Hand-over after the visit to the packing-machine maker.

They build packing cells in small series and sell them through dealers, who also look after them. They need a ceiling-mounted delta picking robot with its own vacuum gripper. It moves flat wrapped packs from a belt into cartons. Plan for 300 robots a year.

**Work**
- Packs weigh up to 1 kg, hung under the gripper, with a flat face of about 200 × 150 mm.
- The work space is 1130 mm across and 250 mm high. Its top lies 865 mm below the mounting face, measured at the tool flange; their belts fix that.
- 150 picks a minute with 300 mm between pick and place. They want 100 m/s² with the full load anywhere in the work space.
- Packs turn up to half a turn either way, and a quarter turn may take 0.15 s.
- Placing must repeat within 0.5 mm.

**Fit**
- Three M12 bolts go up into the cell's frame, 120° apart on a 283 mm radius.
- The housing and everything fixed to it must stay inside a 700 mm circle, hoses and mating plugs apart.
- At most 160 kg with the gripper, for their hoist and roof frame.
- The tool flange follows ISO 9409-1-31.5-4-M5, since dealers have their own grippers.
- The cell gives 6 bar air and 24 V. The 400 V servo drives stand in the customer's cabinet.

**Surroundings and service**
- Dry hall, crumbs and carton dust, wiped down daily with a damp cloth. No hosing.
- If power fails the arms must stay up, and an operator must be able to free them by hand.
- Dealers change worn joints and gripper faces on site with hand tools.

**Money**
The robot without its cabinet should cost us no more than $12,000 to build.

The designer's answer:

## What the work space asks

The shoulders lie 235 mm under the mounting face and the plate's balls 43 mm above the tool flange. The balls therefore work 587 to 837 mm below the shoulders. With shoulders at 170 mm radius and plate joints at 40 mm, the farthest low corner is √((565 + 130)² + 837²) = 1088 mm from a shoulder.

A 350 mm arm and 800 mm rods reach 1150 mm. A 300 mm arm would leave 12 mm, with the leg almost straight. With 350 mm, the work space needs the arm from 35° above level to 101° below; it gets 45° and 102°.

The gripper weighs about 0.75 kg. With the pack, 1.75 kg × 100 m/s² = 175 N level, and 192 N when lifting.

## Choices that set the layout

| Question | Taken | Rejected, and why |
|---|---|---|
| Shoulder drive | Two spur stages, motor folded back over the arm | In-line planetary head: the motor is 171 mm long and the arm flange sits 43 mm out. The 700 mm circle then leaves about 70 mm for the cover and a two-stage 188 Nm head. |
| Turning the gripper | Motor in the base, telescopic shaft | Motor on the plate: 1.9 kg more at 100 m/s² adds 190 N, which more than doubles the present 175 N. |
| Rod joints | Open ball cups held by springs | Closed rod ends tilt about 15°; the rim asks asin(565/800) = 45°. |
| Rods | Carbon tube 13 × 10 mm | Aluminium of this size buckles at π² × 70,000 × 911/800² = 980 N; the load reaches about 1250 N. |
| Base | Iron casting | Aluminium would be lighter, but 160 kg allows iron, which is cheaper. |

## Shoulder drives

A 1 kW servo gives 3.2 Nm rated and 9.6 Nm peak, up to 5000 rpm. The stages are 18:95 and 17:68, or 21.1 to 1. At 93% efficiency the arm gets 63 Nm rated and 188 Nm peak, at up to 1400°/s.

| Link | Needed | Given |
|---|---|---|
| Motor and gears, centre line | 131 to 165 Nm, estimate | 188 Nm |
| Motor and gears, lowest rim | 265 Nm, estimate | 188 Nm |
| Hub joint | 188 Nm | 7 × 10 kN × 0.5 × 15 mm = 525 Nm |
| Rod in buckling | 1250 N, estimate | π² × 230,000 × 911/800² = 3.2 kN |
| Brake | about 15 Nm, all hanging on one arm | 4 × 21.1 = 84 Nm |

Play needs as much care as strength. Every 0.01 mm in the second mesh moves the elbow 0.01/42.5 × 350 = 0.08 mm. All flanks are therefore ground after hardening. The first mesh is set to 0.015 mm by sliding the motor. The second pinion is ground to suit its own case and wheel, to 0.008 mm. Together they leave (0.008/42.5 + 0.015/38/4) × 350 = 0.10 mm at the elbow.

A vane on the output wheel meets polyurethane buffers in the case just beyond the arm's range.

## Cups that stay on their balls

Each cup covers no more than half of an 18 mm ball. The rod's force runs across the cup's mouth, and the springs keep the cups seated. Whether they still do so at 1250 N is to be worked out and tested: at 45° of shear a spring's 100 N presses each cup home with only 100 × cos 45° = 71 N, so stronger springs may be needed. Two springs join each rod pair and pull about 100 N each. Their stirrups pivot in line with the ball centres, so spring length stays constant as the parallelogram shears. A dealer unhooks the springs, lifts the rods off and presses new acetal rings into the cups.

## Turning the pack through a moving shaft

Gripper and pack have an inertia of about 1.75 × (0.196² + 0.15²)/12 = 0.0089 kg m². A quarter turn in 0.15 s needs 4 × 1.57/0.15² = 280 rad/s², or 2.5 Nm. A 200 W servo with a 5:1 head gives 2.9 Nm rated and 8 Nm peak. At 8 Nm the grooved shaft's 8 mm core sees 80 MPa in shear, or 80/cos 41° = 106 MPa with the joints fully bent.

The shaft must stretch from 639 to 1053 mm between its joints; its buffers allow 612 to 1060 mm. The joints bend up to atan(565/639) = 41°. The spindle carries the ISO flange in two 6002 bearings.

## Holding the pack

The gripper is 196 × 150 mm, to suit the pack's face. It has 26 foam cells of 18 mm. At 0.6 bar of vacuum each pulls 254 mm² × 0.06 MPa = 15 N, about 400 N in all. Lifting takes 110 N. Sideways, 100 N needs a friction coefficient of about 0.26. A 1 mm nozzle throttles every cell, so that an uncovered one leaks little. Four star knobs release the whole face.

The chamber's roof is 3 mm thick. At 2 mm it would be near its fatigue limit, and if it cracked, the gripper's face and the pack could fly off. The third millimetre cuts the bending stress to (2/3)² × 175/170 = 46%. It adds 64 g, which costs about 1 m/s² at the lowest rim.

## Materials and processes at 300 a year

| Pieces | Material | Process |
|---|---|---|
| Base, gear covers | Cast iron | Sand cast, milled |
| Gear cases | Ductile iron, for the end-stop blows | Sand cast, milled, bored |
| Lower and top covers | A356 | Sand cast, milled |
| Hubs, elbow heads, moving plate | A356 | Investment cast, milled |
| Gears | 16MnCr5 | Turned, hobbed, hardened, ground |
| Output shafts | 42CrMo4 | Turned, milled, ground |
| Rod sockets, gripper stem | 7075-T6 | Turned, milled |
| Ball studs, spindle | 303 | Turned |
| Top plate, stirrups | 304 | Laser cut, bent |
| Chamber; suction plate; foams | 6061-T6; ABS; foam | Milled; milled and drilled; die cut |

A die-casting tool at, say, $30,000 would add $100 to each cover over the first year's 300. Sand patterns suit the price better. They need draft, and machining stock where joints and seats are milled.

Motors, bearings, seals, carbon tubes, universal joints, ball spline, vacuum unit and connectors are bought.

## Cables and air

No motor cable flexes, because all four motors sit in the housing. A 37-contact socket brings motor power and brake supply; a second socket brings 24 V and the data link. One board reads the four resolvers and counts turns on a battery. Another feeds the brakes, and a button on the base releases all three together while the cell's 24 V is on.

The ejector hangs on the top plate's bracket. Its 16 mm hose follows one rod in two clips, is tied to the neighbouring rod and enters the gripper through a rotary fitting. To spare the hose, the controller limits the fourth axis to half a turn each way. The top plate also carries a U-shaped tube, open into the housing at both ends.

## Building and servicing it

1. Build each gear unit on the bench, set its meshes, then dowel and bolt it under the base's deck.
2. Fit the fourth drive and telescope, then boards and harnesses.
3. Close the lower cover on its rubber band, then add top cover and top plate.
4. Screw on the bonded arms through the cover's seals. Fit plate, rods, springs and gripper.

Oil goes in through the deck and out through the lower cover's sole, so the arms and lower cover stay on. Two set screws free each end of the telescope.

## Check against the hand-over note

| Target | Verdict |
|---|---|
| 1 kg under the gripper | To be tested; rods and hub joints hold by the sums above, the static strength of ball studs, sockets and castings must still be worked out, fatigue reservation below |
| 1130 × 250 mm, top at 865 mm | Met: arms use −35° to 101° of −45° to 102°, the telescope 639 to 1053 mm of 612 to 1060 mm, the ball joints 45° of 50°, the universal joints 41° of the 45° that DIN 808 allows |
| 100 m/s² everywhere | **Missed.** Held on the centre line; by estimate 97 at 300 mm radius and 71 at the rim, both at the floor |
| 150 picks a minute | To be tested; 300 mm out and back takes 4 × √(0.3/100) = 0.22 s of the 0.4 s. On the loaded way alone the motors then work like a steady 165 × √(0.11/0.4) = 87 Nm at worst, over their rated 63 Nm; whether gentler moves keep the pace, with time for lifting, gripping and letting go, must be worked out before release |
| Half turn each way; quarter turn in 0.15 s | Half turn met: ±180°. Quarter turn to be tested: it takes 2.5 Nm of the drive's rated 2.9 Nm, through joints bent up to 41° |
| Repeat within 0.5 mm | To be tested; gears give 0.10 mm at the elbow |
| Pack face 200 × 150 mm | Grip to be tested on real film |
| 700 mm circle | Met: 613 mm, over the vacuum unit |
| 160 kg | Met: 141 kg |
| Frame bolts, tool flange, supplies | Met: three M12 at 120° on 283 mm radius; four M5 on a 31.5 mm circle; 6 bar, 24 V and 400 V |
| Crumbs and damp wiping | To be tested |
| Arms held, freed by hand | Held: met, by 84 Nm brakes against about 15 Nm. Freed by hand: **missed** if the 24 V fails too, since the release button needs it. A 24 V battery for 1.4 A must back up the button; it adds cost, and whether it fits between the housing's boards and cables must still be checked |
| Service with hand tools | To be tested |
| $12,000 | Not costed; the sand castings and the iron base serve it, but prices for all pieces and assembly must be added up before release |

Weak spots, all still open:
- A larger motor does not fit the housing, so the controller reduces acceleration toward the rim. Question to the packing-machine maker: will 71 m/s² do at the lowest rim, less what the heavier pieces below cost, and not at every pick? At 71, 300 mm out and back takes 4 × √(0.3/71) = 0.26 s of the 0.4 s, but full torque on the loaded way alone heats the motors like a steady 188 × √(0.13/0.4) = 107 Nm, against 63 Nm rated.
- Full drive torque at the lowest rim takes hubs and moving plate over their fatigue limit. It may be an occasional load, not a duty. Picking there makes it a duty, though, and a break would throw arm or pack, so both castings need thicker sections, worked out for full torque at every pick; their weight costs some acceleration.
- Flank grinding is dear, and the second pinion belongs to its unit, so dealers exchange whole gear units. The grinding's price belongs in the costing.
- The second mesh about closes at its tightest spot, so each unit is turned through its range, warm from running, before it leaves the bench; one that binds gets a thinner pinion. How much play that adds at the elbow is still to be calculated.

The model below still has the thin hubs and plate, and no battery for the brakes. It can't be released until all three are put right, strength, pace and cost are settled and the packing-machine maker has answered on acceleration.

design.py (build123d, millimetres) builds the pieces and their assembly, and ends with product, the parts list, where each made piece names the folder of its shop programs. Its other words: bodies: what moves as one, the first standing still; joins: how the copies of a body hold; joints: a tree, each at 0 in the pose drawn; loops: pins that close a linkage; couples: gears, screws, belts and cables; springs: their two ends; order: each copy with the way it comes from, and how far; show: about six seconds of the product at work; stands: false if it is held, hung or bolted down; mounted: what a wall, door or bench holds; hosted: borne by the machine named in part_of; part_of: the larger machine; yearly: how many are made in a year; spec: the ratings, loads, sizes and flows of such a product; drives: what moves each axis; tools: tool points with their payload; harnesses: wires and cables with their ends, holds and runs, cut to length; tolerances: datums, sizes and fits that matter, by piece. Part 1 of 4:

FILE: design.py
"""Ceiling-mounted four-axis delta picker with a foam vacuum gripper."""
import math
from functools import cache

from build123d import *


# ---- Skeleton. Heights count from the shoulder plane; in an arm's sector x points outward and y along its shoulder axis.
SHOULDER_R, ARM, ROD, PLATE_R, BALL_SPAN = 170, 350, 800, 40, 80
AZIMUTHS = (330, 90, 210)
THIRDS = (0, 120, 240)
POSE = (-10, -9, -8)  # upper arms, downward from level
ARM_RANGE, WRIST_RANGE, WRIST_POSE = (-45, 102), (-180, 180), 30  # axis 4 turns endlessly, and the controller limits it for the hose
PITCH = {3: 0.5, 4: 0.7, 5: 0.8, 6: 1, 8: 1.25, 10: 1.5, 12: 1.75}
CLEAR = {3: 3.4, 4: 4.5, 5: 5.5, 6: 6.6, 8: 9, 10: 11, 12: 13.5}
CORE = {3: 2.5, 4: 3.3, 5: 4.2, 6: 5, 8: 6.8, 10: 8.5}
THREAD_DEPTH = {3: 8, 4: 10, 5: 12, 6: 14, 8: 13, 10: 22}  # of blind holes
LEAD_IN, EDGE_BREAK, CAST_FILLET = 0.5, 0.3, 2.5
JOURNAL_GRIP, SEAT_GRIP, LIGHT_GRIP = 0.01, 0.02, 0.01  # interference of bearings: on shafts, of roller cups, of ball bearings' outer rings
PIN_GRIP, PIN_PLAY = 0.02, 0.02  # a pin's hole is reamed under where it is pressed, and over where it slips

# ---- Lower cover and seam band. Corners are (x, y, radius), at the rim.
LOBE_EDGE = 20
LOBE = [(56, 31, 20), (241, 31, 20), (241, 123, 50), (108, 222, 20), (57, 70, 20)]
SOLE = [(144, 31, 20, 10), (220, 31, -32, 10), (220, 137, -32, 10), (107, 219, -32, 10), (78, 134, 20, 10)]  # the same corners at the sole, the height at which each sets off, and its blend
BULGE = [(168, -138, 120), (224, -44, 22), (190, -24, 12)]
PAN = [(81, -189, 22), *BULGE, (190, 80, 22)]
WAIST = [(110, -172, 5), *BULGE, (190, LOBE[0][1], 7), *LOBE[1:4]]
LOBE_Z, PAN_Z, RIM_Z = -72, 32, 116
COVER_WALL, COVER_EDGE, COVER_BLEND, COVER_DRAFT = 5, 17, 5, 1.5
WELL_R, WELL_TOP_R, WELL_HOLE = 62, 52, 64
WELL_SCREW_R, WELL_DOWEL, WELL_GRIP = 43, (6, 12), 0.015
SCOOP_R, SCOOP_ANGLE = 26, 55
HUB_RECESS, HUB_HOLE, HUB_SEAL_Z, HUB_SEAL_T = 63, 58, 40, 4
HUB_THROAT, HUB_PAD, HUB_PAD_Z = 54, 70, 41  # the seal's shoulder, in a pad inside the wall
WEEP, WEEP_AT, WEEP_FACES = (12, 3), (105, 73, -49), (209, -40)  # slot in each lobe's slanted side; azimuth and elevation of that side
SERVICE_HOLE, SERVICE_RIM = 18, (22, 1)  # in each sole, under the oil plug
SEAL_OVER, LIP_UNDER = 0.3, 1.2  # free sizes of lip seals to DIN 3760, on the diameter
PILLAR_AT, PILLAR_D, PILLAR_FOOT, PILLAR_BOSS = (132, 156), 12, -64, 16
DRAIN_AT, DRAIN_D = (164, -65), 10
BAND_Z, BAND_OUT, BAND_GAP = 102, 3.5, 0.5
BAND_FLANGE, BEAD_WIDE, BEAD_SQUEEZE = 1.5, 2, 0.5

# ---- Base
BASE_Z, MOUNT_Z = 118, 235
BASE_OUT, BASE_WALL, BASE_DRAFT, POCKET_DRAFT = 2, 15, 1.2, 2
PAD_Z, DECK_Z, DECK_TOP = 152, 155, 180
EAR_ANGLE, EAR_HOLE_R, EAR_Z, GUSSET_Z = 27, 283, 183, 135
EAR = [(240, -62, 6), (302, -30, 26), (302, 30, 26), (240, 62, 6)]
GUSSET_AT, GUSSET_WIDE, GUSSET_REACH = 23, 12, 294
PAD = [(74, 41, 6), (178, 41, 6), (178, 116, 6), (74, 116, 6)]
WINDOW = [(98, -122, 14), (150, -122, 14), (168, -84, 14), (168, -48, 14), (98, -48, 14)]
DECK_DRAINS = [(80, -100), (165, 130)]
CUP_R, CUP_BORE_R, CUP_FLOOR, CUP_STEP = 52, 34, 138, 3
SPOT = 1.5  # depth of spot faces
BUTTON_AT, BUTTON_D, BUTTON_FACE = (13, 165), 16, 24
BUTTON_WINDOW = [(128, -6, 6), (170, -6, 6), (170, 30, 6), (128, 30, 6)]
POWER_AT, SIGNAL_AT, SOCKET_Z, SOCKET_THREAD, SOCKET_FACE = 106, 30, 207, 25, 32  # each along its side of the base
POWER_FLANGE, POWER_SCREW_SPAN, POWER_HOLE, POWER_FRONT, POWER_BACK = (50.8, 3.2), 39.7, 42, (44.5, 24), (41, 20)  # MIL-DTL-5015 shell 28
POWER_PAD = 53
LABEL, LABEL_AT, LABEL_Z = (92, 32, 1), 78, 140

# ---- Top cover, top plate and duct
STRIP_Z, PLATEAU_Z, TOP_WALL, ATTIC_SIZE = 253, 292, 8, 0.97
EAVES = [(104, -160), (160, -122), (196, -58), (170, -22), (184, 14), (208, 60), (214, 118), (130, 184)]
PLATEAU = [(36, -55), (178, 28), (127, 128)]
RIDGES = [-1, 0, 0, 0, 1, 1, 2, 2]  # the plateau corner that each length of eaves rises to
TOP_SCREWS = [(233, 78), (122, 200), (174, -117)]
EYE_AT = (209, -49)
TOP_GASKET_T, TOP_JOINT_Z = 1, MOUNT_Z + 0.85
TOP_BOSS, TOP_BOSS_Z = 14, 274
DUCT_RING, GLAND_RING, RING_SET = (54, 3), (20, 2), 0.8  # O-rings: bore and cord; their seats are this share of the cord deep
TOP_PLATE_T, TOP_PLATE_SCREWS = 5, [(155, 36), (120, 104)]
BRACKET_AZIMUTH, BRACKET_R, BRACKET_WIDE, BRACKET_FOOT, BRACKET_BEND = 57, 250, 70, 36, 6
DUCT_D, DUCT_WALL, DUCT_R, DUCT_LEG, DUCT_HOLE = 60.3, 1.6, 65, 95, 50  # tube to ISO 1127
DUCT_PLAY = 0.3
DUCT_AZIMUTH = AZIMUTHS[1] + EAR_ANGLE
DUCT_FLANGE, DUCT_SCREW_R = 116, 48
EJECTOR, EJECTOR_Z, EJECTOR_SCREW = (50, 70, 36), 60, 22
AIR_INLET_AT = (120, 18)
GLAND_R, GLAND_AZIMUTH = 110, AZIMUTHS[0] + EAR_ANGLE

# ---- Gear unit. X points inward, Y up, Z along the shoulder axis from the arm's middle plane.
MODULE_1, PINION_1, WHEEL_1 = 0.8, 18, 95
MODULE_2, PINION_2, WHEEL_2 = 1.25, 17, 68
TRAIN_ANGLE = 66
PRESSURE_ANGLE, SHIFT = 25, 0.3  # the pinions' profiles are shifted out by this share of a module, and the wheels' in
# All flanks are ground after hardening, to ISO 1328 grade 3. The first mesh is set at assembly by sliding the motor in its seat;
# the second pinion is ground to suit the centre distance and the output wheel of its own unit
BACKLASH_1, BACKLASH_2 = 0.015, 0.008  # of each mesh
PINION_1_TAPER = 0.04  # lead correction: the overhung motor pinion bends away under load, so each flank falls by this toward the motor
PINION_1_D, WHEEL_1_D = MODULE_1 * (PINION_1 + 2 + 2 * SHIFT), MODULE_1 * (WHEEL_1 + 2 - 2 * SHIFT)  # over the tips
PINION_2_D, WHEEL_2_D = MODULE_2 * (PINION_2 + 2 + 2 * SHIFT), MODULE_2 * (WHEEL_2 + 2 - 2 * SHIFT)
CENTRES_1, CENTRES_2 = MODULE_1 * (PINION_1 + WHEEL_1) / 2, MODULE_2 * (PINION_2 + WHEEL_2) / 2
CASE = [(-52, -58, 47), (22, -58, 18), (79, 13, 20), (96, 64, 20), (96, PAD_Z, 0), (-20, PAD_Z, 0), (-52, 40, 60)]
LID = [*CASE[:3], (83, 138, 10), (-24, 138, 10), CASE[-1]]
CASE_BEVEL, LID_BEVEL, LID_BEVEL_ANGLE, LID_BEVEL_TURNS, LID_DRAFT = 12, 9.5, 37, (0, 7), 15  # they keep the castings clear of the lower cover
CASE_FRONT, CASE_FLOOR, CASE_RIM, LID_Z, LID_TOP, LID_BOSS = 45, 76, 115.5, 116, 129, 143.5
CASE_ROOMS = (45.5, 42, 26)  # radii round the output, intermediate and motor axes
LID_BOSS_R, LID_MID_BOSS_R, LID_RIB, LID_RIBS = 22, 24, (24, 7), (-15, 35, 100, 150)
LID_SCREWS = [(-33, -40), (12, -51), (58, 2), (73, 56), (73, 128), (-12, 128), (-36, 62)]
LID_COUNTERBORE = (10, 3.5)
LID_DOWEL, CASE_DOWEL, CASE_DOWEL_SEAT = (6, 16), (8, 24), 10
LID_DOWELS = [(-42, 41), (74.5, 106)]
OIL_Z, FILLER_X, FILLER_WELL, PLUG_THREAD, PLUG_FACE = 92, 40, 20, (10, 1), (18, 2.5)  # the oil is filled by measure through the deck, and drained through the sole
CASE_BOLTS = [(x, z) for x in (18, 62) for z in (58, 102)]
CASE_DOWELS = [(0, 80), (80, 80)]
FRONT_ROLLER, REAR_ROLLER, MID_BEARING, LIP_SEAL = (25, 47, 15), (15, 35, 11.75), (12, 37, 12), (42, 55, 7)  # bore, outside, width
FRONT_RINGS, REAR_RINGS = (15, 11.5), (11, 10)  # ISO 355: widths of cone and cup
FRONT_JOURNAL, REAR_JOURNAL, MID_JOURNAL = (size[0] + JOURNAL_GRIP for size in (FRONT_ROLLER, REAR_ROLLER, MID_BEARING))
FRONT_SEAT, REAR_SEAT, MID_SEAT = FRONT_ROLLER[1] - SEAT_GRIP, REAR_ROLLER[1] - SEAT_GRIP, MID_BEARING[1] - LIGHT_GRIP
FLANGE_Z, FRONT_ROLLER_Z, REAR_ROLLER_Z, SHAFT_END = 43, 57, 119, 140.5
MID_BEARING_Z, MID_FLOAT, MID_WALL = (65, 125), 0.2, 6
FRONT_THROAT, REAR_THROAT, MID_RELIEF, PINION_HOLE = 41, 30, (30, 0.5), 22
ANVIL_HOLE, ANVIL_OFFSET = 8, 2.5  # a pin backs the intermediate shaft through it; it lies toward the motor, whose spigot and O-ring close it
MID_SEAT_END = MID_BEARING_Z[1] + MID_BEARING[2] + MID_FLOAT
LID_MID_BOSS = MID_SEAT_END + MID_WALL
WHEEL_1_Z, PINION_1_Z, PINION_2_Z, WHEEL_2_Z = (78, 89), (74, 90), (89, 124), (90, 114)  # of the wheels, their hubs
RIM_1_Z, RIM_2_Z = (75, WHEEL_1_Z[1]), (WHEEL_2_Z[0], 123)  # each toothed rim overhangs its hub, round a bearing
RIM_1_BORE, RIM_2_BORE, RIM_FILLET, RIM_GAP, TOOTH_CHAMFER = 66, 70, 1, 1, 1
FLOOR_GROOVE, LID_GROOVE, LID_GROOVE_FILLET = (44, 80), (64.5, 88.5), 3  # the rims run in them: inner and outer diameter
WHEEL_1_BORE, WHEEL_1_GRIP, WHEEL_2_BORE, WHEEL_2_GRIP = 18, 0.045, 22, 0.035
PINION_SHANK, PINION_SHANK_LONG, PINION_NECK, PINION_GRIP, MID_SHOULDER = 10, 20, 12, 0.02, 16
WHEEL_1_HOLES, WHEEL_2_HOLES = (25, 12), (27, 13)  # radius of their circle, diameter
KEY, KEY_SEAT, KEYWAY_TO = (6, 6, 20), 3.5, 13.8  # DIN 6885 A
SPACER_ENDS, LOCKNUT, END_CAP_T = (28, 20), (15, 24, 8.6), 7  # GUK M15x1
SHAFT_BORE, SHAFT_BORE_DEPTH = 8, 60
# A vane on the output wheel meets a buffer with 440 mm2. It stops an arm from full speed, 42 J, in 9 degrees at a mean 17 MPa; by then the buffer fills its pocket
VANE_R, VANE_Z, VANE_ANGLE, VANE_FILLET, HOB_RELIEF = 28, 58, 28, 2, (81, 12.5)  # relief: diameter, width
TRACK_R, TRACK_WIDE, STOP_Z = 36, 18, 57
STOP_ANGLE, STOP_FREE, STOP_STROKE = 30, 0.5, 9
STOP_NOSE, STOP_FOOT, STOP_CORNER, STOP_GRIP, POCKET_MOUTH = 43.5, 50, 7.5, 0.3, 12
LAND, LAND_Z = [(6.5, -50, 0), (50, -50, 0), (50, 50, 0), (6.5, 50, 0)], 87  # X along the train
MOTOR_FLANGE, MOTOR_FLANGE_T, MOTOR_SPIGOT, MOTOR_SPIGOT_T, MOTOR_BOLT_R = 100, 10, 95, 5, 57.5  # IEC 60072 FF115, with a spigot long enough to carry an O-ring
MOTOR_BACK, BRAKE_BACK, RESOLVER_BACK, MOTOR_NOSE, MOTOR_SHAFT = -84, -108, -126, 67, 19
MOTOR_RING, MOTOR_RING_SEAT, MOTOR_SEAT_T, MOTOR_PLAY = (MOTOR_SPIGOT, 1.5), (99, 1.15), MOTOR_SPIGOT_T + 0.2, 0.02  # the spigot is h6
MOTOR_SEAT = MOTOR_SPIGOT + 0.3  # room to set the first mesh
MOTOR_BODY, ROTOR_D, ROTOR_Z, BRAKE_D, RESOLVER_D = 92, 42, (-62, 18), 80, 56
MOTOR_PLUG_Z, MOTOR_PLUG_UP = -72, 82
TAIL_CAP = (20, 4)  # closes the resolver's bore, through which an anvil backs the rotor

# ---- Upper arm. X runs along the tube, Y down, Z along the shoulder axis.
BALL_DROP = 24
ARM_REACH, ARM_TILT = math.sqrt(ARM**2 - BALL_DROP**2), math.degrees(math.asin(BALL_DROP / ARM))
HUB_D, HUB_BORE, HUB_END = 50, 42, -26
HUB_FLOOR, HUB_TRACK = 4, 34  # solid from the collar to the flange, and milled from the track on for the seal
HUB_PILOT, HUB_PILOT_T, HUB_SCREW_R, HUB_THREAD, HUB_DOWEL, HUB_DOWEL_SEAT = 16, 7, 15, 9, (6, 12), 5  # the pilot enters before the dowel, which is pressed into the hub
# Seven screws of class 10.9 draw 10 kN each. A steel ring spreads that to 92 MPa on the casting, and on its friction shim (0.5) the joint holds 525 Nm
CLAMP_RING, SHIM = (19, 41, 4), (HUB_PILOT + 0.2, 41, 0.15)
HUB_FACE = FLANGE_Z - SHIM[2]
COLLAR_D, COLLAR_END, COLLAR_FILLET, TUBE_FROM, TUBE_D, TUBE_BORE = 44, 38, 3, 40, 40, 36
SPIGOT_D, SPIGOT_BORE, SPIGOT = 35.7, 29, 28
HUB_SPIGOT, HUB_CORE, SPIGOT_FILLET = 70, (18, 31), 3
BAR_D, BAR, HEAD_COLLAR, HEAD_EDGE = 16, 44, 17, 3
CAP_T = 2
CAP_PLUG, CAP_FLOOR, CAP_BARB, CAP_GROOVE, CAP_FINGERS, CAP_SLIT, CAP_NOTCH_R = 17, 1, 0.4, (12.5, 15.5), 10, 4, 23.5

# ---- Ball joints and rods. The hanging gripper and its load tilt the plate: at the drives' peak a rod carries up to 1250 N, and it buckles at 3000 N.
BALL_D, NECK_D, NECK_FILLET, STUD_COLLAR, STUD_COLLAR_T, STUD_FLATS = 18, 9, 2, 14, 5, 12
STUD_D, STUD_THREAD, STUD_RELIEF, STUD_SEAT = 8, 14, (6.4, 2), 16
STUD_REACH = (BALL_SPAN - BAR) / 2
CUP_D, SHANK_D, SHANK_FROM, SHANK_TO, TANG_D, TANG = 26, 14, 22, 40, 9.7, 25
RING_D, RING_FROM, RING_TO, BALL_PLAY = 21, 0, 6, 0.02  # the race reaches the ball's equator
RING_GRIP, SEAT_GROOVES, GROOVE_DEPTH = 0.08, 24, 0.3
CUP_RELIEF = (14, 9.4)  # diameter and floor
ROD_D, ROD_WALL = 13, 1.5
PIVOT_AT, PIVOT = 32, (4, 22)
BUSH, BUSH_FLANGE, BUSH_PLAY, BUSH_GRIP = (5.5, 3), (9.5, 0.75), 0.05, 0.04  # ISO 3547
STIRRUP_REACH, STIRRUP_GAP, STIRRUP_WIDE, STIRRUP_T, STIRRUP_BEND = 19, SHANK_D + 2 * BUSH_FLANGE[1] + 0.5, 10, 2, 2
HOOK_NOTCH, HOOK_AT = 3.6, 15
SPRING_D, SPRING_WIRE, SPRING_COILS, SPRING_STRETCH = 14, 2, 8, 10  # pulls 100 N
SPRING = BALL_SPAN - 2 * HOOK_AT
HOSE_D, CLIP_T, CLIP_WALL, CLIP_REACH, CLIP_SLIT, CLIPS_AT, CLIP_ANGLE = 16, 8, 3, 22, 1.2, (220, 275), 180
CLIP_SCREW_AT, HOSE_TIE_AT = 10, 705

# ---- Moving plate and spindle; heights count from the plane of the balls.
WEB_T, WEB_SIDE, PLATE_CONE, PLATE_FLARE, PLATE_BOTTOM = 8, 32, (50, 42), 9, -36
PLATE_RIB_T, PLATE_RIB_Z = 4, -24
PLATE_BEARING, PLATE_BEARING_Z, PLATE_LIP = (15, 32, 9), (-31, -8), 28
BORE_CLIP, SHAFT_CLIP = (33.7, 1.2), (14.3, 1)  # DIN 472 32 and DIN 471 15: groove, thickness
TOOL_Z, TOOL_D, TOOL_T, TOOL_SCREW_R, TOOL_PILOT, TOOL_PILOT_T, TOOL_DOWEL = -43, 40, 6, 15.75, 20, 3, (5, 10)  # ISO 9409-1-31.5-4-M5
SPINDLE_COLLAR = 19
FLANGE_FILLET, JOURNAL_FILLET = 3, 0.3  # the gripper's moment turns these corners of the spindle; the second is the largest that a 6002 clears

# ---- Fourth axis and telescopic shaft
UPPER_CROSS_Z, LOWER_CROSS_Z = 82, 30
DRIVE_D, DRIVE_PILOT, DRIVE_SCREW_R, DRIVE_HEAD, DRIVE_LONG, DRIVE_PLUG_Z, DRIVE_SHAFT = 60, 40, 26, 48, 132, 235, 14
YOKE_D, YOKE_ROOT, YOKE_END, YOKE_EAR, YOKE_FILLET, YOKE_GAP = 20, 12, 24, 8, 2, 10.1  # DIN 808 E 10 x 20
CROSS, TRUNNION, YOKE_PIN, YOKE_PIN_AT, EAR_PLAY, STUB_GRIP = 10, 5, (4, 20), 18, 0.03, 0.02
DOG_SCREW, DOG = (5, 8), (3.5, 2.5)  # ISO 4028 M5x8, and its point
SPLINE_D, SPLINE_GROOVES, SPLINE_END, BUSHING, GREASE_GAP, WIPER_T = 10, 6, 574, (19, 30), 2, 3
OUTER_D, OUTER_WALL, OUTER_FROM, OUTER_TO, VENT_D, VENT_AT = 22, 1, 26, 511, 3, 48
SLEEVE_D, SLEEVE_LAP, SLEEVE_WEB, SLEEVE_THROAT, GLUE_GAP = 26, 16, 3, 11, 0.1
DISC_D, DISC_T, DISC_BORE, DISC_SLOT = 19.7, 4, 5.1, (3, 8.5)  # slot: width, radius at its round end
DISC_WASHER = (5.3, 15, 2)  # DIN 7349
STROKE_BUFFER, CLOSING_BUFFER = (SPLINE_D - 0.3, 17, 25), (SPLINE_D - 0.3, 24, 6)  # the first stops plate and load, falling with the brakes released, in 8 mm
BUSHING_Z = [OUTER_TO + SLEEVE_WEB + WIPER_T + k * (BUSHING[1] + GREASE_GAP) for k in (0, 1)]
SLEEVE_END, SLEEVE_BORE = BUSHING_Z[1] + BUSHING[1] + WIPER_T, BUSHING[0] - LIGHT_GRIP

# ---- Gripper; heights count from the chamber's top.
STEM_D, STEM, STEM_FLANGE_T = 18, 112, 4
STEM_BORE, STEM_FILLETS, STEM_WASHER = (11, 80), (1, 2), (4.5, 7, 1)
FOOT, FOOT_T, FOOT_CORNER, FOOT_PLAY, FOOT_SCREW_R, FOOT_BOSS = 26, 8, 4, 0.04, 12.5, 42  # the stem's square foot, let into the chamber
GRIPPER, GRIPPER_CORNER = (196, 150), 5
CHAMBER_T, CHAMBER_ROOF, CHAMBER_WALL, CHAMBER_CORNER = 15, 3, 4, 8
GRIP_SEAL_T, GRIP_SEAL_SET, SUCTION_T, FOAM_T, SKIN_T = 3, 2, 8, 10, 5
KNOBS = [(x, y) for x in (-70, 70) for y in (-48, 48)]
PROPS = [(x, y) for x in (-28, 28) for y in (-42, 42)]  # they keep roof and suction plate apart under vacuum
KNOB_BOSS, KNOB_STOP, KNOB_THREAD, INSERT_D, PORT_BOSS, PORT_BOSS_T = 14, 8, 25, 6, 28, 12
PORT_AT, PORT_D, PORT_PITCH, FITTING = (52, 0), 16.66, 1.337, 32  # G3/8
SUCTION_GRID, SUCTION_HOLE, FOAM_HOLE = (28, 28, 6, 5), (25, 6), 18  # the cells are hollowed to save weight
NOZZLE = 1  # throttles each cell, so that open cells don't break the vacuum

# ---- Boards and what holds the wiring, in their sectors
BOARD_T, BOARD_AT, BRAKE_BOARD_AT, SPACER = 1.6, (112, 0), (90, 0), 8
MEASURE_BOARD, MEASURE_HOLES = (100, 80), (92, 72)
BRAKE_BOARD, BRAKE_HOLES = (60, 70), (52, 62)
BATTERY, BATTERY_SCREWS = (56, 34, 20), 68
TIE_POST, TIE_MOUNT = 46, 10
POSTS = {"west": (88, 188, 95), "south": (86, 142, 75), "east": (88, 320, 58), "north": (150, 298, 25), "bus": (76, 58, 345),
         "front": (136, 352, 265), "cell": (104, 150, 245)}  # radius, angle, the way the cable runs
MOUNTS = {"inlet": (166, 163.5, 351), "trunk": (70, 152, 20)}
BRACKET_MOUNTS = (205, 190)  # on the bracket's top: radius; on its side: height
EARTH_AT, COVER_EARTH_R, EARTH_BOSS, LUG_T = (196, 104), 125, 6, 0.8
PANEL_THREAD, SIDE_HOLE = 10, 24
MAIN_SOCKET, SMALL_SOCKET, BUTTON = (SOCKET_THREAD, 31, 24, 24), (12, 16, 12, 16), (BUTTON_D, 21, 5, 28)  # thread, collar, length in front and behind


def polar(radius, angle):
    return radius * math.cos(math.radians(angle)), radius * math.sin(math.radians(angle))


def circle_of(radius, count, start=0, about=(0, 0)):
    return [(about[0] + x, about[1] + y) for x, y in (polar(radius, start + 360 * k / count) for k in range(count))]


def spun(points, angles=THIRDS):
    """The points of one sector, repeated at each angle."""
    return [(*tuple(Vector(x, y).rotate(Axis.Z, a))[:2], *rest) for a in angles for x, y, *rest in points]


def corners_of(size, about=(0, 0)):
    return [(about[0] + i * size[0] / 2, about[1] + j * size[1] / 2) for i, j in ((-1, -1), (1, -1), (1, 1), (-1, 1))]


def slope(angle):
    return math.tan(math.radians(angle))


MID_AT, MOTOR_AT = polar(CENTRES_2, TRAIN_ANGLE), polar(CENTRES_1 + CENTRES_2, TRAIN_ANGLE)
ANVIL_AT = polar(CENTRES_2 + ANVIL_OFFSET, TRAIN_ANGLE)
MOTOR_BOLTS = circle_of(MOTOR_BOLT_R, 4, 45, MOTOR_AT)
VANE_AT = TRAIN_ANGLE - sum(ARM_RANGE) / 2 + ARM_TILT
STOP_SPREAD = (ARM_RANGE[1] - ARM_RANGE[0] + VANE_ANGLE + STOP_ANGLE) / 2 + STOP_FREE
TRACK_SPREAD, STOP_HEEL = STOP_SPREAD - STOP_ANGLE / 2 + STOP_STROKE, TRACK_R - TRACK_WIDE / 2
# A buffer and its pocket: X points away from the shaft, and the vane comes from +Y. The foot is wider than the track, which keeps the buffer captive
STOP_BACK = [(x, -x * slope(STOP_ANGLE / 2), STOP_CORNER) for x in (STOP_HEEL, STOP_FOOT)]
STOP = [*STOP_BACK, (STOP_FOOT, -2, 5), *[(x, x * slope(STOP_ANGLE / 2), 1) for x in (STOP_NOSE, STOP_HEEL)]]
POCKET = [*STOP_BACK, *[(x, POCKET_MOUTH, STOP_CORNER) for x in (STOP_FOOT, STOP_HEEL)]]
STOP_POCKETS = [spun([(x, side * y, r) for x, y, r in POCKET[::side]], [TRAIN_ANGLE + 180 - side * STOP_SPREAD]) for side in (1, -1)]
HUB_DOWEL_AT, *HUB_SCREWS = circle_of(HUB_SCREW_R, 8)
TOOL_SCREWS, TOOL_DOWEL_AT = circle_of(TOOL_SCREW_R, 4, 45), polar(TOOL_SCREW_R, 90)
DECK_BOLTS, DECK_DOWELS, DECK_FILLERS, SERVICE_AT = (spun([(SHOULDER_R - x, z) for x, z in holes]) for holes in (CASE_BOLTS, CASE_DOWELS, [(FILLER_X, OIL_Z)], [(0, OIL_Z)]))
WELL_SCREWS, WELL_DOWELS, DRIVE_SCREWS = circle_of(WELL_SCREW_R, 3), circle_of(WELL_SCREW_R, 2, 90), circle_of(DRIVE_SCREW_R, 4, 45)
BOARD_POSTS = spun(corners_of(BRAKE_HOLES, BRAKE_BOARD_AT), THIRDS[:1]) + spun(corners_of(MEASURE_HOLES, BOARD_AT), THIRDS[2:])
BATTERY_FEET = spun([(BOARD_AT[0] + side * BATTERY_SCREWS / 2, BOARD_AT[1]) for side in (-1, 1)], THIRDS[1:2])
POST_AT, MOUNT_AT = ({name: polar(*place[:2]) for name, place in places.items()} for places in (POSTS, MOUNTS))
TIE_AT = [*POST_AT.values(), *MOUNT_AT.values()]
EARTH_STUDS, COVER_EARTH = spun([EARTH_AT], THIRDS[1:]), [polar(COVER_EARTH_R, THIRDS[2] + EAR_ANGLE)]
DUCT_HOLES = [(0, 0), polar(2 * DUCT_R, DUCT_AZIMUTH - AZIMUTHS[0])]
DUCT_SCREWS, GLAND_AT = circle_of(DUCT_SCREW_R, 3, EAR_ANGLE + 60), polar(GLAND_R, GLAND_AZIMUTH - AZIMUTHS[0])
UP, DOWN = (Align.CENTER, Align.CENTER, Align.MIN), (Align.CENTER, Align.CENTER, Align.MAX)


# ---- Sketches and features that several pieces share
def bends_of(corners, grow=0):
    """For each corner of an anticlockwise polygon grown by grow: where its arc starts, its middle, its end, and its radius (negative if hollow)."""
    out = []
    for before, (x, y, radius), after in zip(corners[-1:] + corners[:-1], corners, corners[1:] + corners[:1]):
        here = Vector(x, y)
        a, b = (here - Vector(*before[:2])).normalized(), (Vector(*after[:2]) - here).normalized()
        turn = math.atan2(a.cross(b).Z, a.dot(b))
        outward = Vector(a.Y + b.Y, -a.X - b.X).normalized()
        here += outward * (grow / math.cos(turn / 2))
        radius = math.copysign(max(radius + (grow if turn > 0 else -grow), 1), turn) if radius else 0
        leg = radius * math.tan(turn / 2)
        out.append((here - a * leg, here - outward * (radius / math.cos(turn / 2) - radius), here + b * leg, radius))
    return out


def outline(corners, z=0, grow=0):
    """A polygon with rounded corners, at height z."""
    bends, edges = bends_of(corners, grow), []
    for (start, middle, end, radius), following in zip(bends, bends[1:] + bends[:1]):
        edges += [Edge.make_three_point_arc(start, middle, end)] if radius else []
        edges.append(Edge.make_line(end, following[0]))
    return Pos(0, 0, z) * Face(Wire(edges))


def drafted(corners, wide_z, narrow_z, draft, grow=0):
    """The two sections of a drafted wall, which has its full size at wide_z."""
    return [outline(corners, wide_z, grow), outline(corners, narrow_z, grow - abs(wide_z - narrow_z) * slope(draft))]


def section(profile):
    """Half section of a turned piece from (diameter, z) points; a third number is the radius of the arc that ends there, positive anticlockwise."""
    with BuildSketch(Plane.XZ) as sketch:
        with BuildLine():
            for a, b in zip(profile, profile[1:] + profile[:1]):
                if len(b) > 2:
                    RadiusArc((a[0] / 2, a[1]), (b[0] / 2, b[1]), -b[2])
                else:
                    Line((a[0] / 2, a[1]), (b[0] / 2, b[1]))
        make_face()
    return sketch.sketch


def ring_profile(bore, outside, z0, z1, edge=0):
    if not edge:
        return [(bore, z0), (outside, z0), (outside, z1), (bore, z1)]
    return [(bore + 2 * edge, z0), (outside - 2 * edge, z0), (outside, z0 + edge), (outside, z1 - edge), (outside - 2 * edge, z1),
            (bore + 2 * edge, z1), (bore, z1 - edge), (bore, z0 + edge)]


def flank(module, count, tip_d, backlash, steps):
    """(radius, angle from the tooth's middle) along an involute flank, from the bottom of its working depth to the tip; the tooth is thinned by half of its mesh's backlash."""
    pitch_r, tip_r = module * count / 2, tip_d / 2
    base_r = pitch_r * math.cos(math.radians(PRESSURE_ANGLE))
    thick = (math.pi * module - backlash) / 2 + 2 * (tip_r - module - pitch_r) * slope(PRESSURE_ANGLE)
    start = thick / (2 * pitch_r) + slope(PRESSURE_ANGLE) - math.radians(PRESSURE_ANGLE)
    low, high = (math.tan(math.acos(base_r / r)) for r in (tip_r - 2 * module, tip_r))
    rolls = [low + (high - low) * k / steps for k in range(steps + 1)]
    return [(base_r * math.hypot(1, roll), math.degrees(start - roll + math.atan(roll))) for roll in rolls]


def teeth(module, count, tip_d, backlash, z):
    """Involute spur teeth; one lies on +X."""
    points, root_r, edges = flank(module, count, tip_d, backlash, 8), tip_d / 2 - 2.25 * module, []
    root = (root_r, points[0][1])
    for k in range(count):
        on = lambda point, side, step=0: polar(point[0], 360 * (k + step) / count + side * point[1])
        for side in (-1, 1):
            edges += [Edge.make_line(on(root, side), on(points[0], side)), Edge.make_spline([Vector(on(point, side)) for point in points])]
        edges += [Edge.make_three_point_arc(*(on(points[-1], side) for side in (-1, 0, 1))), Edge.make_line(on(root, 1), on(root, -1, 1))]
    return Pos(0, 0, z) * Face(Wire.combine(edges)[0])


def top(points, z):
    """Places on a face that looks up."""
    return [Pos(x, y, z) for x, y in points]


def under(points, z):
    """Places on a face that looks down."""
    return [Pos(x, y, z) * Rot(180, 0, 0) for x, y in points]


def facing(point, way):
    return Plane(point, z_dir=way).location


def holes(places, d, depth):
    with Locations(*places):
        Cylinder(d / 2, depth, align=DOWN, mode=Mode.SUBTRACT)


def tapped(places, d, depth=None):
    """Blind tapped holes; the drill goes three pitches deeper."""
    depth = depth or THREAD_DEPTH[d]
    holes(places, d, depth)
    holes(places, CORE[d], depth + 3 * PITCH[d])


def pointed(places, d, depth):
    """Holes that end in the cone of a 118 degree cutter."""
    holes(places, d, depth)
    with Locations(*places), Locations((0, 0, -depth)):
        Cone(0, d / 2, d / 2 / slope(118 / 2), align=DOWN, mode=Mode.SUBTRACT)


def ring_seat(ring):
    """Diameter and depth of the counterbore for an O-ring."""
    return ring[0] + 2 * ring[1], RING_SET * ring[1]


def seat(places, d, depth):
    """A bore with its lead-in chamfer."""
    holes(places, d, depth)
    with Locations(*places):
        Cone(d / 2, d / 2 + LEAD_IN, LEAD_IN, align=DOWN, mode=Mode.SUBTRACT)


def boss(places, radius, height, draft=3, mode=Mode.ADD):
    """A drafted round boss, with that radius at its free end."""
    with Locations(*places):
        Cone(radius + height * slope(draft), radius, height, align=UP, mode=mode)


def base_grow(z):
    return BASE_OUT + (z - BASE_Z) * slope(BASE_DRAFT)


def on_side(start, end, along, z):
    """A place on the flat side of the base between two corners, with Z pointing outward."""
    ahead = (Vector(*end[:2]) - Vector(*start[:2])).normalized()
    return Plane((*start[:2], z), x_dir=ahead, z_dir=(ahead.Y, -ahead.X, 0)).location * Pos(along, 0, base_grow(z))


POWER_SEAT = Rot(0, 0, THIRDS[1]) * on_side(*LOBE[2:4], POWER_AT, SOCKET_Z) * Pos(0, 0, -SPOT)
SIGNAL_SEAT = Rot(0, 0, THIRDS[2]) * on_side(*WAIST[:2], SIGNAL_AT, SOCKET_Z) * Pos(0, 0, -SPOT)
POWER_SCREWS = [POWER_SEAT * Pos(*corner) for corner in corners_of((POWER_SCREW_SPAN, POWER_SCREW_SPAN))]
BUTTON_SEAT = facing((BULGE[2][0] + base_grow(BUTTON_AT[1]) - SPOT, *BUTTON_AT), (1, 0, 0))


# ---- Housing
EDGE_ROWS = (8, 35, 62)  # angles at which sections cut a lobe's rounded edge
SOLE_Z = LOBE_Z + LOBE_EDGE * (1 - math.cos(math.radians(EDGE_ROWS[0])))


def lobe_sections(inset):
    """A gear lobe from its rounded sole to above the rim, at even steps: its inner side slants, its outer side tucks in near the sole."""
    edge, sections = LOBE_EDGE - inset, []
    rows = [(-math.cos(math.radians(a)), math.sin(math.radians(a)), 0) for a in EDGE_ROWS] + [(0, 1, rise) for rise in range(0, RIM_Z - LOBE_Z, 10)]
    for down, out, rise in rows:
        z = LOBE_Z + LOBE_EDGE * (1 + down) + rise
        share = lambda start, blend: (math.hypot(start - z, blend) + start - z) / (2 * (start - LOBE_Z))
        corners = [(x + (sole[0] - x) * share(*sole[2:]), y + (sole[1] - y) * share(*sole[2:]), r + 14 * share(LOBE_Z + 2 * LOBE_EDGE, 6)) for (x, y, r), sole in zip(LOBE, SOLE)]
        sections.append(outline(corners, z - inset * down, edge * out - LOBE_EDGE - (RIM_Z - z) * slope(COVER_DRAFT)))
    return sections


@cache
def cover_form(inset, rim=RIM_Z):
    """The lower cover's outer form, or with inset the room inside it."""
    grow = (rim - RIM_Z) * slope(COVER_DRAFT) - inset
    below_rim = lambda part: [e for e in part.edges() if e.bounding_box().max.Z < rim - 1]
    with BuildPart() as lobe:
        loft(lobe_sections(inset))
        split(bisect_by=Plane.XY.offset(rim), keep=Keep.BOTTOM)
    with BuildPart() as form:
        loft(drafted(spun(PAN), rim, PAN_Z + inset, COVER_DRAFT, grow), ruled=True)
        fillet(below_rim(form), COVER_EDGE - inset)
        for a in THIRDS:  # scoops that let the arms rise
            with Locations(Rot(0, 0, a) * Pos(SHOULDER_R, 0, 0) * Rot(0, 90 - SCOOP_ANGLE, 0)):
                Cylinder(SCOOP_R + inset, ARM / 2, align=UP, mode=Mode.SUBTRACT)
        with PolarLocations(0, 3):
            add(lobe.part)
        fillet([e for e in form.edges(Select.NEW) if e.bounding_box().min.Z < rim - 1], COVER_BLEND + inset)
        with Locations((0, 0, -PAN_Z)):  # well for the upper universal joint
            Cone(WELL_R + inset, WELL_TOP_R + inset, RIM_Z - COVER_WALL + 3 * inset + PAN_Z, align=UP, mode=Mode.SUBTRACT)
        mouth, end = form.edges().filter_by(GeomType.CIRCLE).filter_by(lambda e: e.is_closed).sort_by(Axis.Z)
        fillet(mouth, COVER_WALL + CAST_FILLET - inset)
        if not inset:
            fillet(form.edges().sort_by_distance(end @ 0.5)[0], CAST_FILLET)
    return form.part


HUB_HOLES = [Rot(0, 0, a) * facing((SHOULDER_R, LOBE[0][1] - COVER_BLEND, 0), (0, -1, 0)) for a in THIRDS]
HUB_STEPS = [(d, to + COVER_BLEND - LOBE[0][1]) for d, to in ((HUB_THROAT, HUB_PAD_Z + 1), (HUB_HOLE, HUB_SEAL_Z - 0.3), (HUB_RECESS, HUB_SEAL_Z - HUB_SEAL_T - SPOT))]
WEEPS = [Rot(0, 0, a) * Pos(*WEEP_AT) * Rot(0, 0, WEEP_FACES[0]) * Rot(0, 90 - WEEP_FACES[1], 0) for a in THIRDS]


def cover_room(rim, stock=0):
    with BuildPart() as room:
        add(cover_form(COVER_WALL, rim))
        boss(top(spun([PILLAR_AT]), LOBE_Z + 1), PILLAR_BOSS / 2 - stock * slope(20), PILLAR_FOOT + stock - LOBE_Z - 1, 20, Mode.SUBTRACT)
        holes(HUB_HOLES, HUB_PAD, HUB_PAD_Z + COVER_BLEND - LOBE[0][1])
    return room.part


def make_lower_cover():
    with BuildPart() as p:
        add(cover_form(0))
        add(cover_room(RIM_Z + 1), mode=Mode.SUBTRACT)
        for d, depth in HUB_STEPS:
            pointed(HUB_HOLES, d, depth)
        holes(top([(0, 0)], RIM_Z), WELL_HOLE, COVER_WALL)
        holes(top(WELL_SCREWS, RIM_Z), CLEAR[6], COVER_WALL)
        seat(top(WELL_DOWELS, RIM_Z), WELL_DOWEL[0] + PIN_PLAY, COVER_WALL)
        holes(under(spun([PILLAR_AT]), LOBE_Z), CLEAR[6], PILLAR_FOOT - LOBE_Z)
        holes(under(spun([DRAIN_AT]), PAN_Z), DRAIN_D, COVER_WALL)
        holes(under(SERVICE_AT, LOBE_Z), SERVICE_HOLE, COVER_WALL + 1)
        with BuildSketch(*WEEPS):
            SlotOverall(*WEEP)
        extrude(amount=COVER_WALL + 2, both=True, mode=Mode.SUBTRACT)
    return p.part


def make_seam_band():
    with BuildPart() as p:
        extrude(outline(spun(WAIST), BAND_Z, BAND_OUT), BASE_Z - BAND_Z)
        extrude(outline(spun(WAIST), BAND_Z, BAND_GAP), BASE_Z - BAND_FLANGE - BAND_Z, mode=Mode.SUBTRACT)
        outer, inner = (outline(spun(WAIST), RIM_Z - BEAD_SQUEEZE, (side * BEAD_WIDE - COVER_WALL) / 2) for side in (1, -1))
        extrude(outer - inner, BAND_FLANGE, dir=(0, 0, 1))  # the bead that the cover's rim squeezes
        extrude(outline(spun(WAIST), RIM_Z, -COVER_WALL - 1), BASE_Z - RIM_Z, mode=Mode.SUBTRACT)
    return p.part


def wiring_room(stock=0):
    """The room above the base's deck, with the cup of the fourth drive and the windows that lead down to the motors."""
    with BuildPart() as room:
        loft(drafted(spun(WAIST), MOUNT_Z + stock, DECK_TOP, POCKET_DRAFT, stock * slope(POCKET_DRAFT) - BASE_WALL), ruled=True)
        fillet(room.edges().group_by(Axis.Z)[0], CAST_FILLET)
        for window in [*(spun(WINDOW, [a]) for a in THIRDS), BUTTON_WINDOW]:
            loft(drafted(window, DECK_TOP + CAST_FILLET, DECK_Z, POCKET_DRAFT), ruled=True)
        boss(under([(0, 0)], DECK_TOP), CUP_BORE_R, DECK_TOP - CUP_FLOOR - CUP_STEP)
        boss(top(EARTH_STUDS, DECK_TOP), PILLAR_BOSS / 2 - stock * slope(3), EARTH_BOSS + stock, mode=Mode.SUBTRACT)
    return room.part


def base_casting(stock=0):
    waist, high, low = spun(WAIST), MOUNT_Z + stock, BASE_Z - stock
    with BuildPart() as ear:
        loft(drafted(EAR, high, EAR_Z, POCKET_DRAFT, stock * slope(POCKET_DRAFT)), ruled=True)
        for y in (-GUSSET_AT, GUSSET_AT):
            rib = lambda reach, wide, z: outline([(*c, 3) for c in corners_of((reach - EAR[0][0], wide), ((reach + EAR[0][0]) / 2, y))], z)
            loft([rib(GUSSET_REACH, GUSSET_WIDE, EAR_Z), rib(EAR[0][0] + 8, GUSSET_WIDE - 4, GUSSET_Z)], ruled=True)
    with BuildPart() as motor_room:
        loft(drafted(waist, low, DECK_Z, POCKET_DRAFT, stock * slope(POCKET_DRAFT) - COVER_WALL - 2), ruled=True)
        fillet(motor_room.edges().group_by(Axis.Z)[-1], CAST_FILLET)
    with BuildPart() as p:
        loft(drafted(waist, high, low, BASE_DRAFT, base_grow(high)), ruled=True)
        with PolarLocations(0, 3, EAR_ANGLE):
            add(ear.part)
        add(motor_room.part, mode=Mode.SUBTRACT)
        for a in THIRDS:
            loft(drafted(spun(PAD, [a]), DECK_Z, PAD_Z - stock, 10), ruled=True)
        boss(under(spun([PILLAR_AT]), DECK_Z), PILLAR_BOSS / 2, DECK_Z - PAD_Z + stock)
        # Cup for the fourth drive
        boss(under([(0, 0)], DECK_Z), CUP_R - stock * slope(3), DECK_Z - RIM_Z + stock)
        ceiling = p.faces().filter_by(Axis.Z).filter_by_position(Axis.Z, DECK_Z - 0.01, DECK_Z + 0.01)[0]
        fillet(ceiling.inner_wires().edges(), CAST_FILLET)
        add(wiring_room(stock), mode=Mode.SUBTRACT)
    return p.part

def make_base():
    with BuildPart() as p:
        add(base_casting())
        holes(top(circle_of(EAR_HOLE_R, 3, EAR_ANGLE), MOUNT_Z), CLEAR[12], MOUNT_Z - EAR_Z)
        holes(under(circle_of(EAR_HOLE_R, 3, EAR_ANGLE), EAR_Z), 25, SPOT)
        holes(top(DECK_BOLTS, DECK_TOP), CLEAR[10], DECK_TOP - PAD_Z)
        holes(top(DECK_BOLTS, DECK_TOP), 18, SPOT)
        holes(under(DECK_DOWELS, PAD_Z), CASE_DOWEL[0] + PIN_PLAY, DECK_TOP - PAD_Z)
        holes(top([(0, 0)], CUP_FLOOR + CUP_STEP), DRIVE_D + 4, CUP_STEP)
        seat(top([(0, 0)], CUP_FLOOR), DRIVE_PILOT, CUP_FLOOR - RIM_Z)
        holes(under(DRIVE_SCREWS, RIM_Z), CLEAR[5], CUP_FLOOR - RIM_Z)
        tapped(under(WELL_SCREWS, RIM_Z), 6)
        holes(under(WELL_DOWELS, RIM_Z), WELL_DOWEL[0] - WELL_GRIP, WELL_DOWEL[1] - COVER_WALL)
        holes(top(DECK_FILLERS, DECK_TOP), FILLER_WELL, DECK_TOP - PAD_Z)
        tapped(under(spun([PILLAR_AT]), PAD_Z), 6)
        tapped(top(spun(TOP_SCREWS), MOUNT_Z), 6)
        tapped(top(spun([EYE_AT]), MOUNT_Z), 10)
        tapped(top(BOARD_POSTS, DECK_TOP), 3)
        tapped(top(BATTERY_FEET + TIE_AT, DECK_TOP), 4)
        holes(top(spun(DECK_DRAINS), DECK_TOP), CLEAR[6], DECK_TOP - DECK_Z)
        tapped(top(EARTH_STUDS, DECK_TOP + EARTH_BOSS), 5)
        for place, thread, face in ((SIGNAL_SEAT, SOCKET_THREAD, SOCKET_FACE), (BUTTON_SEAT, BUTTON_D, BUTTON_FACE)):
            holes([place * Pos(0, 0, 3)], face, 3)
            holes([place], thread, SIDE_HOLE)
        with Locations(POWER_SEAT):  # a flat for the flange, milled down the side
            Box(POWER_PAD, 2 * (SOCKET_Z - BASE_Z), 3, align=UP, mode=Mode.SUBTRACT)
        holes([POWER_SEAT], POWER_HOLE, SIDE_HOLE)
        tapped(POWER_SCREWS, 3)
    return p.part


def roof(size, rise):
    """The top cover's facets, from the eaves up to the three-armed plateau; size scales their plan."""
    eaves = [Vector(x * size, y * size, STRIP_Z + rise) for x, y in spun(EAVES)]
    crest = [Vector(x * size, y * size, PLATEAU_Z + rise) for x, y in spun(PLATEAU)]
    to = [(k + len(PLATEAU) * third) % len(crest) for third in range(3) for k in RIDGES]
    facets = [eaves, crest]
    for k, corner in enumerate(eaves):
        facets.append([corner, eaves[(k + 1) % len(eaves)], crest[to[k]]])
        facets += [[corner, crest[to[k]], crest[to[k - 1]]]] if to[k] != to[k - 1] else []
    return Solid(Shell([Face(Wire.make_polygon(facet)) for facet in facets])).fix()


ATTIC = [(x * ATTIC_SIZE, y * ATTIC_SIZE, 0) for x, y in spun(EAVES)]
PLATEAU_THREADS = spun(TOP_PLATE_SCREWS) + DUCT_SCREWS


def attic(floor):
    """The room under the top cover."""
    with BuildPart() as room:
        add(roof(ATTIC_SIZE, -TOP_WALL))
        loft(drafted(ATTIC, STRIP_Z - TOP_WALL, floor, -3), ruled=True)
        boss(under(PLATEAU_THREADS, PLATEAU_Z), TOP_BOSS / 2, PLATEAU_Z - TOP_BOSS_Z, 6, Mode.SUBTRACT)
        boss(under(COVER_EARTH, PLATEAU_Z), TOP_BOSS / 2, PLATEAU_Z - TOP_BOSS_Z + SPOT, 6, Mode.SUBTRACT)
    return room.part


def top_cover_form(stock=0):
    with BuildPart() as p:
        loft(drafted(spun(WAIST), TOP_JOINT_Z - stock, STRIP_Z, 3, base_grow(MOUNT_Z) + stock * slope(3)), ruled=True)
        add(roof(1, 0))
        if stock:
            loft(drafted([(x, y, 0) for x, y in spun(PLATEAU)], PLATEAU_Z, PLATEAU_Z + stock, 10), ruled=True)
    return p.part


def make_top_cover():
    with BuildPart() as p:
        add(top_cover_form())
        add(attic(MOUNT_Z), mode=Mode.SUBTRACT)
        holes(under(spun(TOP_SCREWS), MOUNT_Z), CLEAR[6], STRIP_Z - MOUNT_Z)
        holes(top(spun(TOP_SCREWS), PLATEAU_Z), 12, PLATEAU_Z - STRIP_Z + SPOT)
        holes(under(spun([EYE_AT]), MOUNT_Z), CLEAR[10], STRIP_Z - MOUNT_Z)
        holes(top(spun([EYE_AT]), PLATEAU_Z), 25, PLATEAU_Z - STRIP_Z + SPOT)
        holes(top(DUCT_HOLES, PLATEAU_Z), DUCT_HOLE, TOP_WALL)
        holes(top([GLAND_AT], PLATEAU_Z), 18, TOP_WALL)
        holes(top(DUCT_HOLES, PLATEAU_Z), *ring_seat(DUCT_RING))
        holes(top([GLAND_AT], PLATEAU_Z), *ring_seat(GLAND_RING))
        tapped(top(PLATEAU_THREADS, PLATEAU_Z), 5)
        holes(under(COVER_EARTH, TOP_BOSS_Z - SPOT), 18, SPOT)
        tapped(under(COVER_EARTH, TOP_BOSS_Z), 5)
    return p.part


def make_top_gasket():
    with BuildPart() as p:
        extrude(outline(spun(WAIST), MOUNT_Z, base_grow(MOUNT_Z)), TOP_GASKET_T)
        extrude(outline(spun(WAIST), MOUNT_Z, -BASE_WALL), TOP_GASKET_T, mode=Mode.SUBTRACT)
        holes(under(spun(TOP_SCREWS), MOUNT_Z), CLEAR[6], TOP_GASKET_T)
        holes(under(spun([EYE_AT]), MOUNT_Z), CLEAR[10], TOP_GASKET_T)
    return p.part


def top_plate_holes():
    """(centres, diameter) in the top plate, whose bracket lies along +X."""
    turn = [AZIMUTHS[0] - BRACKET_AZIMUTH]
    return [(spun(spun(TOP_PLATE_SCREWS) + DUCT_SCREWS, turn), CLEAR[5]), (spun(DUCT_HOLES, turn), DUCT_HOLE), (spun([GLAND_AT], turn), 12), ([AIR_INLET_AT], 5), ([(BRACKET_MOUNTS[0], 0)], 4)]


def top_plate_corners(reach):
    star = spun(spun(PLATEAU), [AZIMUTHS[1] - BRACKET_AZIMUTH])[1:]
    root, half = math.hypot(*PLATEAU[0]) + BRACKET_WIDE / 2 * slope(30), BRACKET_WIDE / 2
    return [(root, -half, 8), (reach, -half, 0), (reach, half, 0), (root, half, 8), *[(x, y, 8) for x, y in star]]


SIDE_MOUNT = Plane((BRACKET_R + TOP_PLATE_T, 0, BRACKET_MOUNTS[1]), x_dir=(0, -1, 0), z_dir=(1, 0, 0)).location


def make_top_plate():
    knee, t = BRACKET_R - BRACKET_BEND, TOP_PLATE_T
    with BuildPart() as p:
        extrude(outline(top_plate_corners(knee), PLATEAU_Z), t)
        with BuildSketch(Plane.XZ):  # the bracket that hangs down the side
            with Locations((knee, PLATEAU_Z - BRACKET_BEND)):
                Circle(BRACKET_BEND + t)
                Circle(BRACKET_BEND, mode=Mode.SUBTRACT)
                Rectangle(BRACKET_BEND + t, BRACKET_BEND + t, align=Align.MIN, mode=Mode.INTERSECT)
            with Locations((BRACKET_R, BRACKET_FOOT)):
                Rectangle(t, PLATEAU_Z - BRACKET_BEND - BRACKET_FOOT, align=Align.MIN)
        extrude(amount=BRACKET_WIDE / 2, both=True)
        bend_line = lambda e: round(e.length, 3) == BRACKET_WIDE and e.center().Z > BRACKET_FOOT + t
        chamfer([e for e in p.edges() if round(e.length, 3) != t and not bend_line(e)], EDGE_BREAK)  # the cut outline, on both sides
        for centres, d in top_plate_holes():
            holes(under(centres, PLATEAU_Z), d, t)
        holes([facing((BRACKET_R, y, EJECTOR_Z), (-1, 0, 0)) for y in (-EJECTOR_SCREW, EJECTOR_SCREW)], CLEAR[5], t)
        holes([SIDE_MOUNT], 4, t)
    return p.part


def make_duct_leg():  # both legs open into the housing and nothing runs in them
    return make_ring(DUCT_D - 2 * DUCT_WALL, DUCT_D, DUCT_LEG)


def make_duct_bend():
    with BuildPart() as p:
        with BuildSketch():
            Circle(DUCT_D / 2)
            Circle(DUCT_D / 2 - DUCT_WALL, mode=Mode.SUBTRACT)
        revolve(axis=Axis((DUCT_R, 0, 0), (0, 1, 0)), revolution_arc=180)
    return p.part


def make_duct_flange():
    with BuildPart() as p:
        Cylinder(DUCT_FLANGE / 2, TOP_PLATE_T, align=UP)
        holes(under([(0, 0)], 0), DUCT_D + DUCT_PLAY, TOP_PLATE_T)
        holes(under(DUCT_SCREWS, 0), CLEAR[5], TOP_PLATE_T)
    return p.part


def make_rating_plate():
    with BuildPart() as p:
        extrude(outline([(*c, 2) for c in corners_of(LABEL)]), LABEL[2])
    return p.part


PILLAR_LONG = PAD_Z - PILLAR_FOOT


def make_pillar():
    with BuildPart() as p:
        Cylinder(PILLAR_D / 2, PILLAR_LONG, align=UP)
        tapped(under([(0, 0)], 0) + top([(0, 0)], PILLAR_LONG), 6)
    return p.part


# ---- Gear units
def gear_room(rim):
    with BuildPart() as room:
        boss(under([(0, 0)], rim), CASE_ROOMS[0], rim - CASE_FLOOR, POCKET_DRAFT)
        loft(drafted(spun(LAND, [TRAIN_ANGLE]), CASE_FLOOR, LAND_Z, POCKET_DRAFT), ruled=True, mode=Mode.SUBTRACT)
        for centre, radius in zip((MID_AT, MOTOR_AT), CASE_ROOMS[1:]):
            boss(under([centre], rim), radius, rim - CASE_FLOOR, POCKET_DRAFT)
        fillet(room.edges().group_by(Axis.Z)[0], CAST_FILLET)
    return room.part


def case_casting(stock=0):
    corners = [(x, y + 4 * (y == PAD_Z), r) for x, y, r in CASE]  # the pad is milled square afterwards
    with BuildPart() as p:
        loft(drafted(corners, CASE_RIM + stock, CASE_FRONT - stock, BASE_DRAFT, stock * slope(BASE_DRAFT)), ruled=True)
        split(bisect_by=Plane((0, CASE[0][1], CASE_FRONT + CASE_BEVEL), z_dir=(0, *polar(1, 30))))
        add(gear_room(CASE_RIM + stock), mode=Mode.SUBTRACT)
    return p.part


FILLER_SEAT, DRAIN_SEAT = facing((FILLER_X, PAD_Z, OIL_Z), (0, 1, 0)), facing((0, CASE[0][1] + PLUG_FACE[1], OIL_Z), (0, -1, 0))
FILLER_WAY, DRAIN_WAY = PAD_Z - MOTOR_AT[1] - CASE_ROOMS[2] + 1, -CASE[0][1] - CASE_ROOMS[0]


def mid_seat(places, depth):
    """The blind seat of an intermediate bearing; its floor is relieved under the inner ring."""
    seat(places, MID_SEAT, depth)
    holes(places, MID_RELIEF[0], depth + MID_RELIEF[1])


def make_gear_case():
    on_pad = lambda points: [facing((x, PAD_Z, z), (0, 1, 0)) for x, z in points]
    output, motor = under([(0, 0)], CASE_FRONT), under([MOTOR_AT], CASE_FRONT)
    floor_groove = make_ring(*FLOOR_GROOVE, RIM_1_Z[1] - RIM_1_Z[0])
    with BuildPart() as p:
        add(case_casting())
        split(bisect_by=Plane.XZ.offset(-PAD_Z))
        seat(output, LIP_SEAL[1], LIP_SEAL[2] + 1)
        holes(output, FRONT_SEAT, FRONT_ROLLER_Z + FRONT_ROLLER[2] - CASE_FRONT)
        holes(output, FRONT_THROAT, LAND_Z - CASE_FRONT)
        holes(motor, *MOTOR_RING_SEAT)
        holes(motor, MOTOR_SEAT, MOTOR_SEAT_T)
        holes(motor, PINION_HOLE, CASE_FLOOR - CASE_FRONT)
        mid_seat(top([MID_AT], CASE_FLOOR), CASE_FLOOR - MID_BEARING_Z[0])
        with Locations(MID_AT), Locations((0, 0, RIM_1_Z[0] - RIM_GAP)):
            add(floor_groove, mode=Mode.SUBTRACT)
        holes(top([ANVIL_AT], CASE_FLOOR), ANVIL_HOLE, CASE_FLOOR - CASE_FRONT)
        tapped(under(MOTOR_BOLTS, CASE_FRONT), 8)
        tapped(top(LID_SCREWS, CASE_RIM), 5)
        with BuildSketch(Plane.XY.offset(STOP_Z)):  # the vane's track, with a buffer's pocket at each end
            SlotArc(Edge.make_circle(TRACK_R, start_angle=-TRACK_SPREAD, end_angle=TRACK_SPREAD).rotate(Axis.Z, TRAIN_ANGLE + 180), TRACK_WIDE)
            add([outline(pocket) for pocket in STOP_POCKETS])
        extrude(amount=CASE_RIM - STOP_Z, mode=Mode.SUBTRACT)
        holes(top(LID_DOWELS, CASE_RIM), LID_DOWEL[0] - PIN_GRIP, LID_DOWEL[1] / 2)
        tapped(on_pad(CASE_BOLTS), 10)
        holes(on_pad(CASE_DOWELS), CASE_DOWEL[0] - PIN_GRIP, CASE_DOWEL_SEAT)
        holes([FILLER_SEAT], PLUG_THREAD[0] - PLUG_THREAD[1], FILLER_WAY)
        holes([FILLER_SEAT, DRAIN_SEAT], PLUG_THREAD[0], DRAIN_WAY)
        holes([DRAIN_SEAT * Pos(0, 0, PLUG_FACE[1])], *PLUG_FACE)
    return p.part


def lid_casting(stock=0):
    with BuildPart() as p:
        loft(drafted(LID, LID_Z - stock, LID_TOP, LID_DRAFT, stock * slope(LID_DRAFT)), ruled=True)
        for a in LID_BEVEL_TURNS:
            split(bisect_by=Plane((*polar(CASE[0][0] + LID_BEVEL, a), LID_TOP), z_dir=(*polar(slope(LID_BEVEL_ANGLE), a), -1)))
        boss(top([(0, 0)], LID_TOP), LID_BOSS_R - stock * slope(3), LID_BOSS + stock - LID_TOP)
        boss(top([MID_AT], LID_TOP), LID_MID_BOSS_R, LID_MID_BOSS - LID_TOP)
        fillet(p.faces().filter_by_position(Axis.Z, LID_TOP - 0.01, LID_TOP + 0.01)[0].inner_wires().edges(), 1.5)
        for a in LID_RIBS:
            rib = [(*c, 2) for c in corners_of(LID_RIB, (LID_MID_BOSS_R + LID_RIB[0] / 2 - 4, 0))]
            loft([Pos(*MID_AT) * Rot(0, 0, a) * face for face in drafted(rib, LID_TOP, LID_MID_BOSS - 4, 6)], ruled=True)
    return p.part
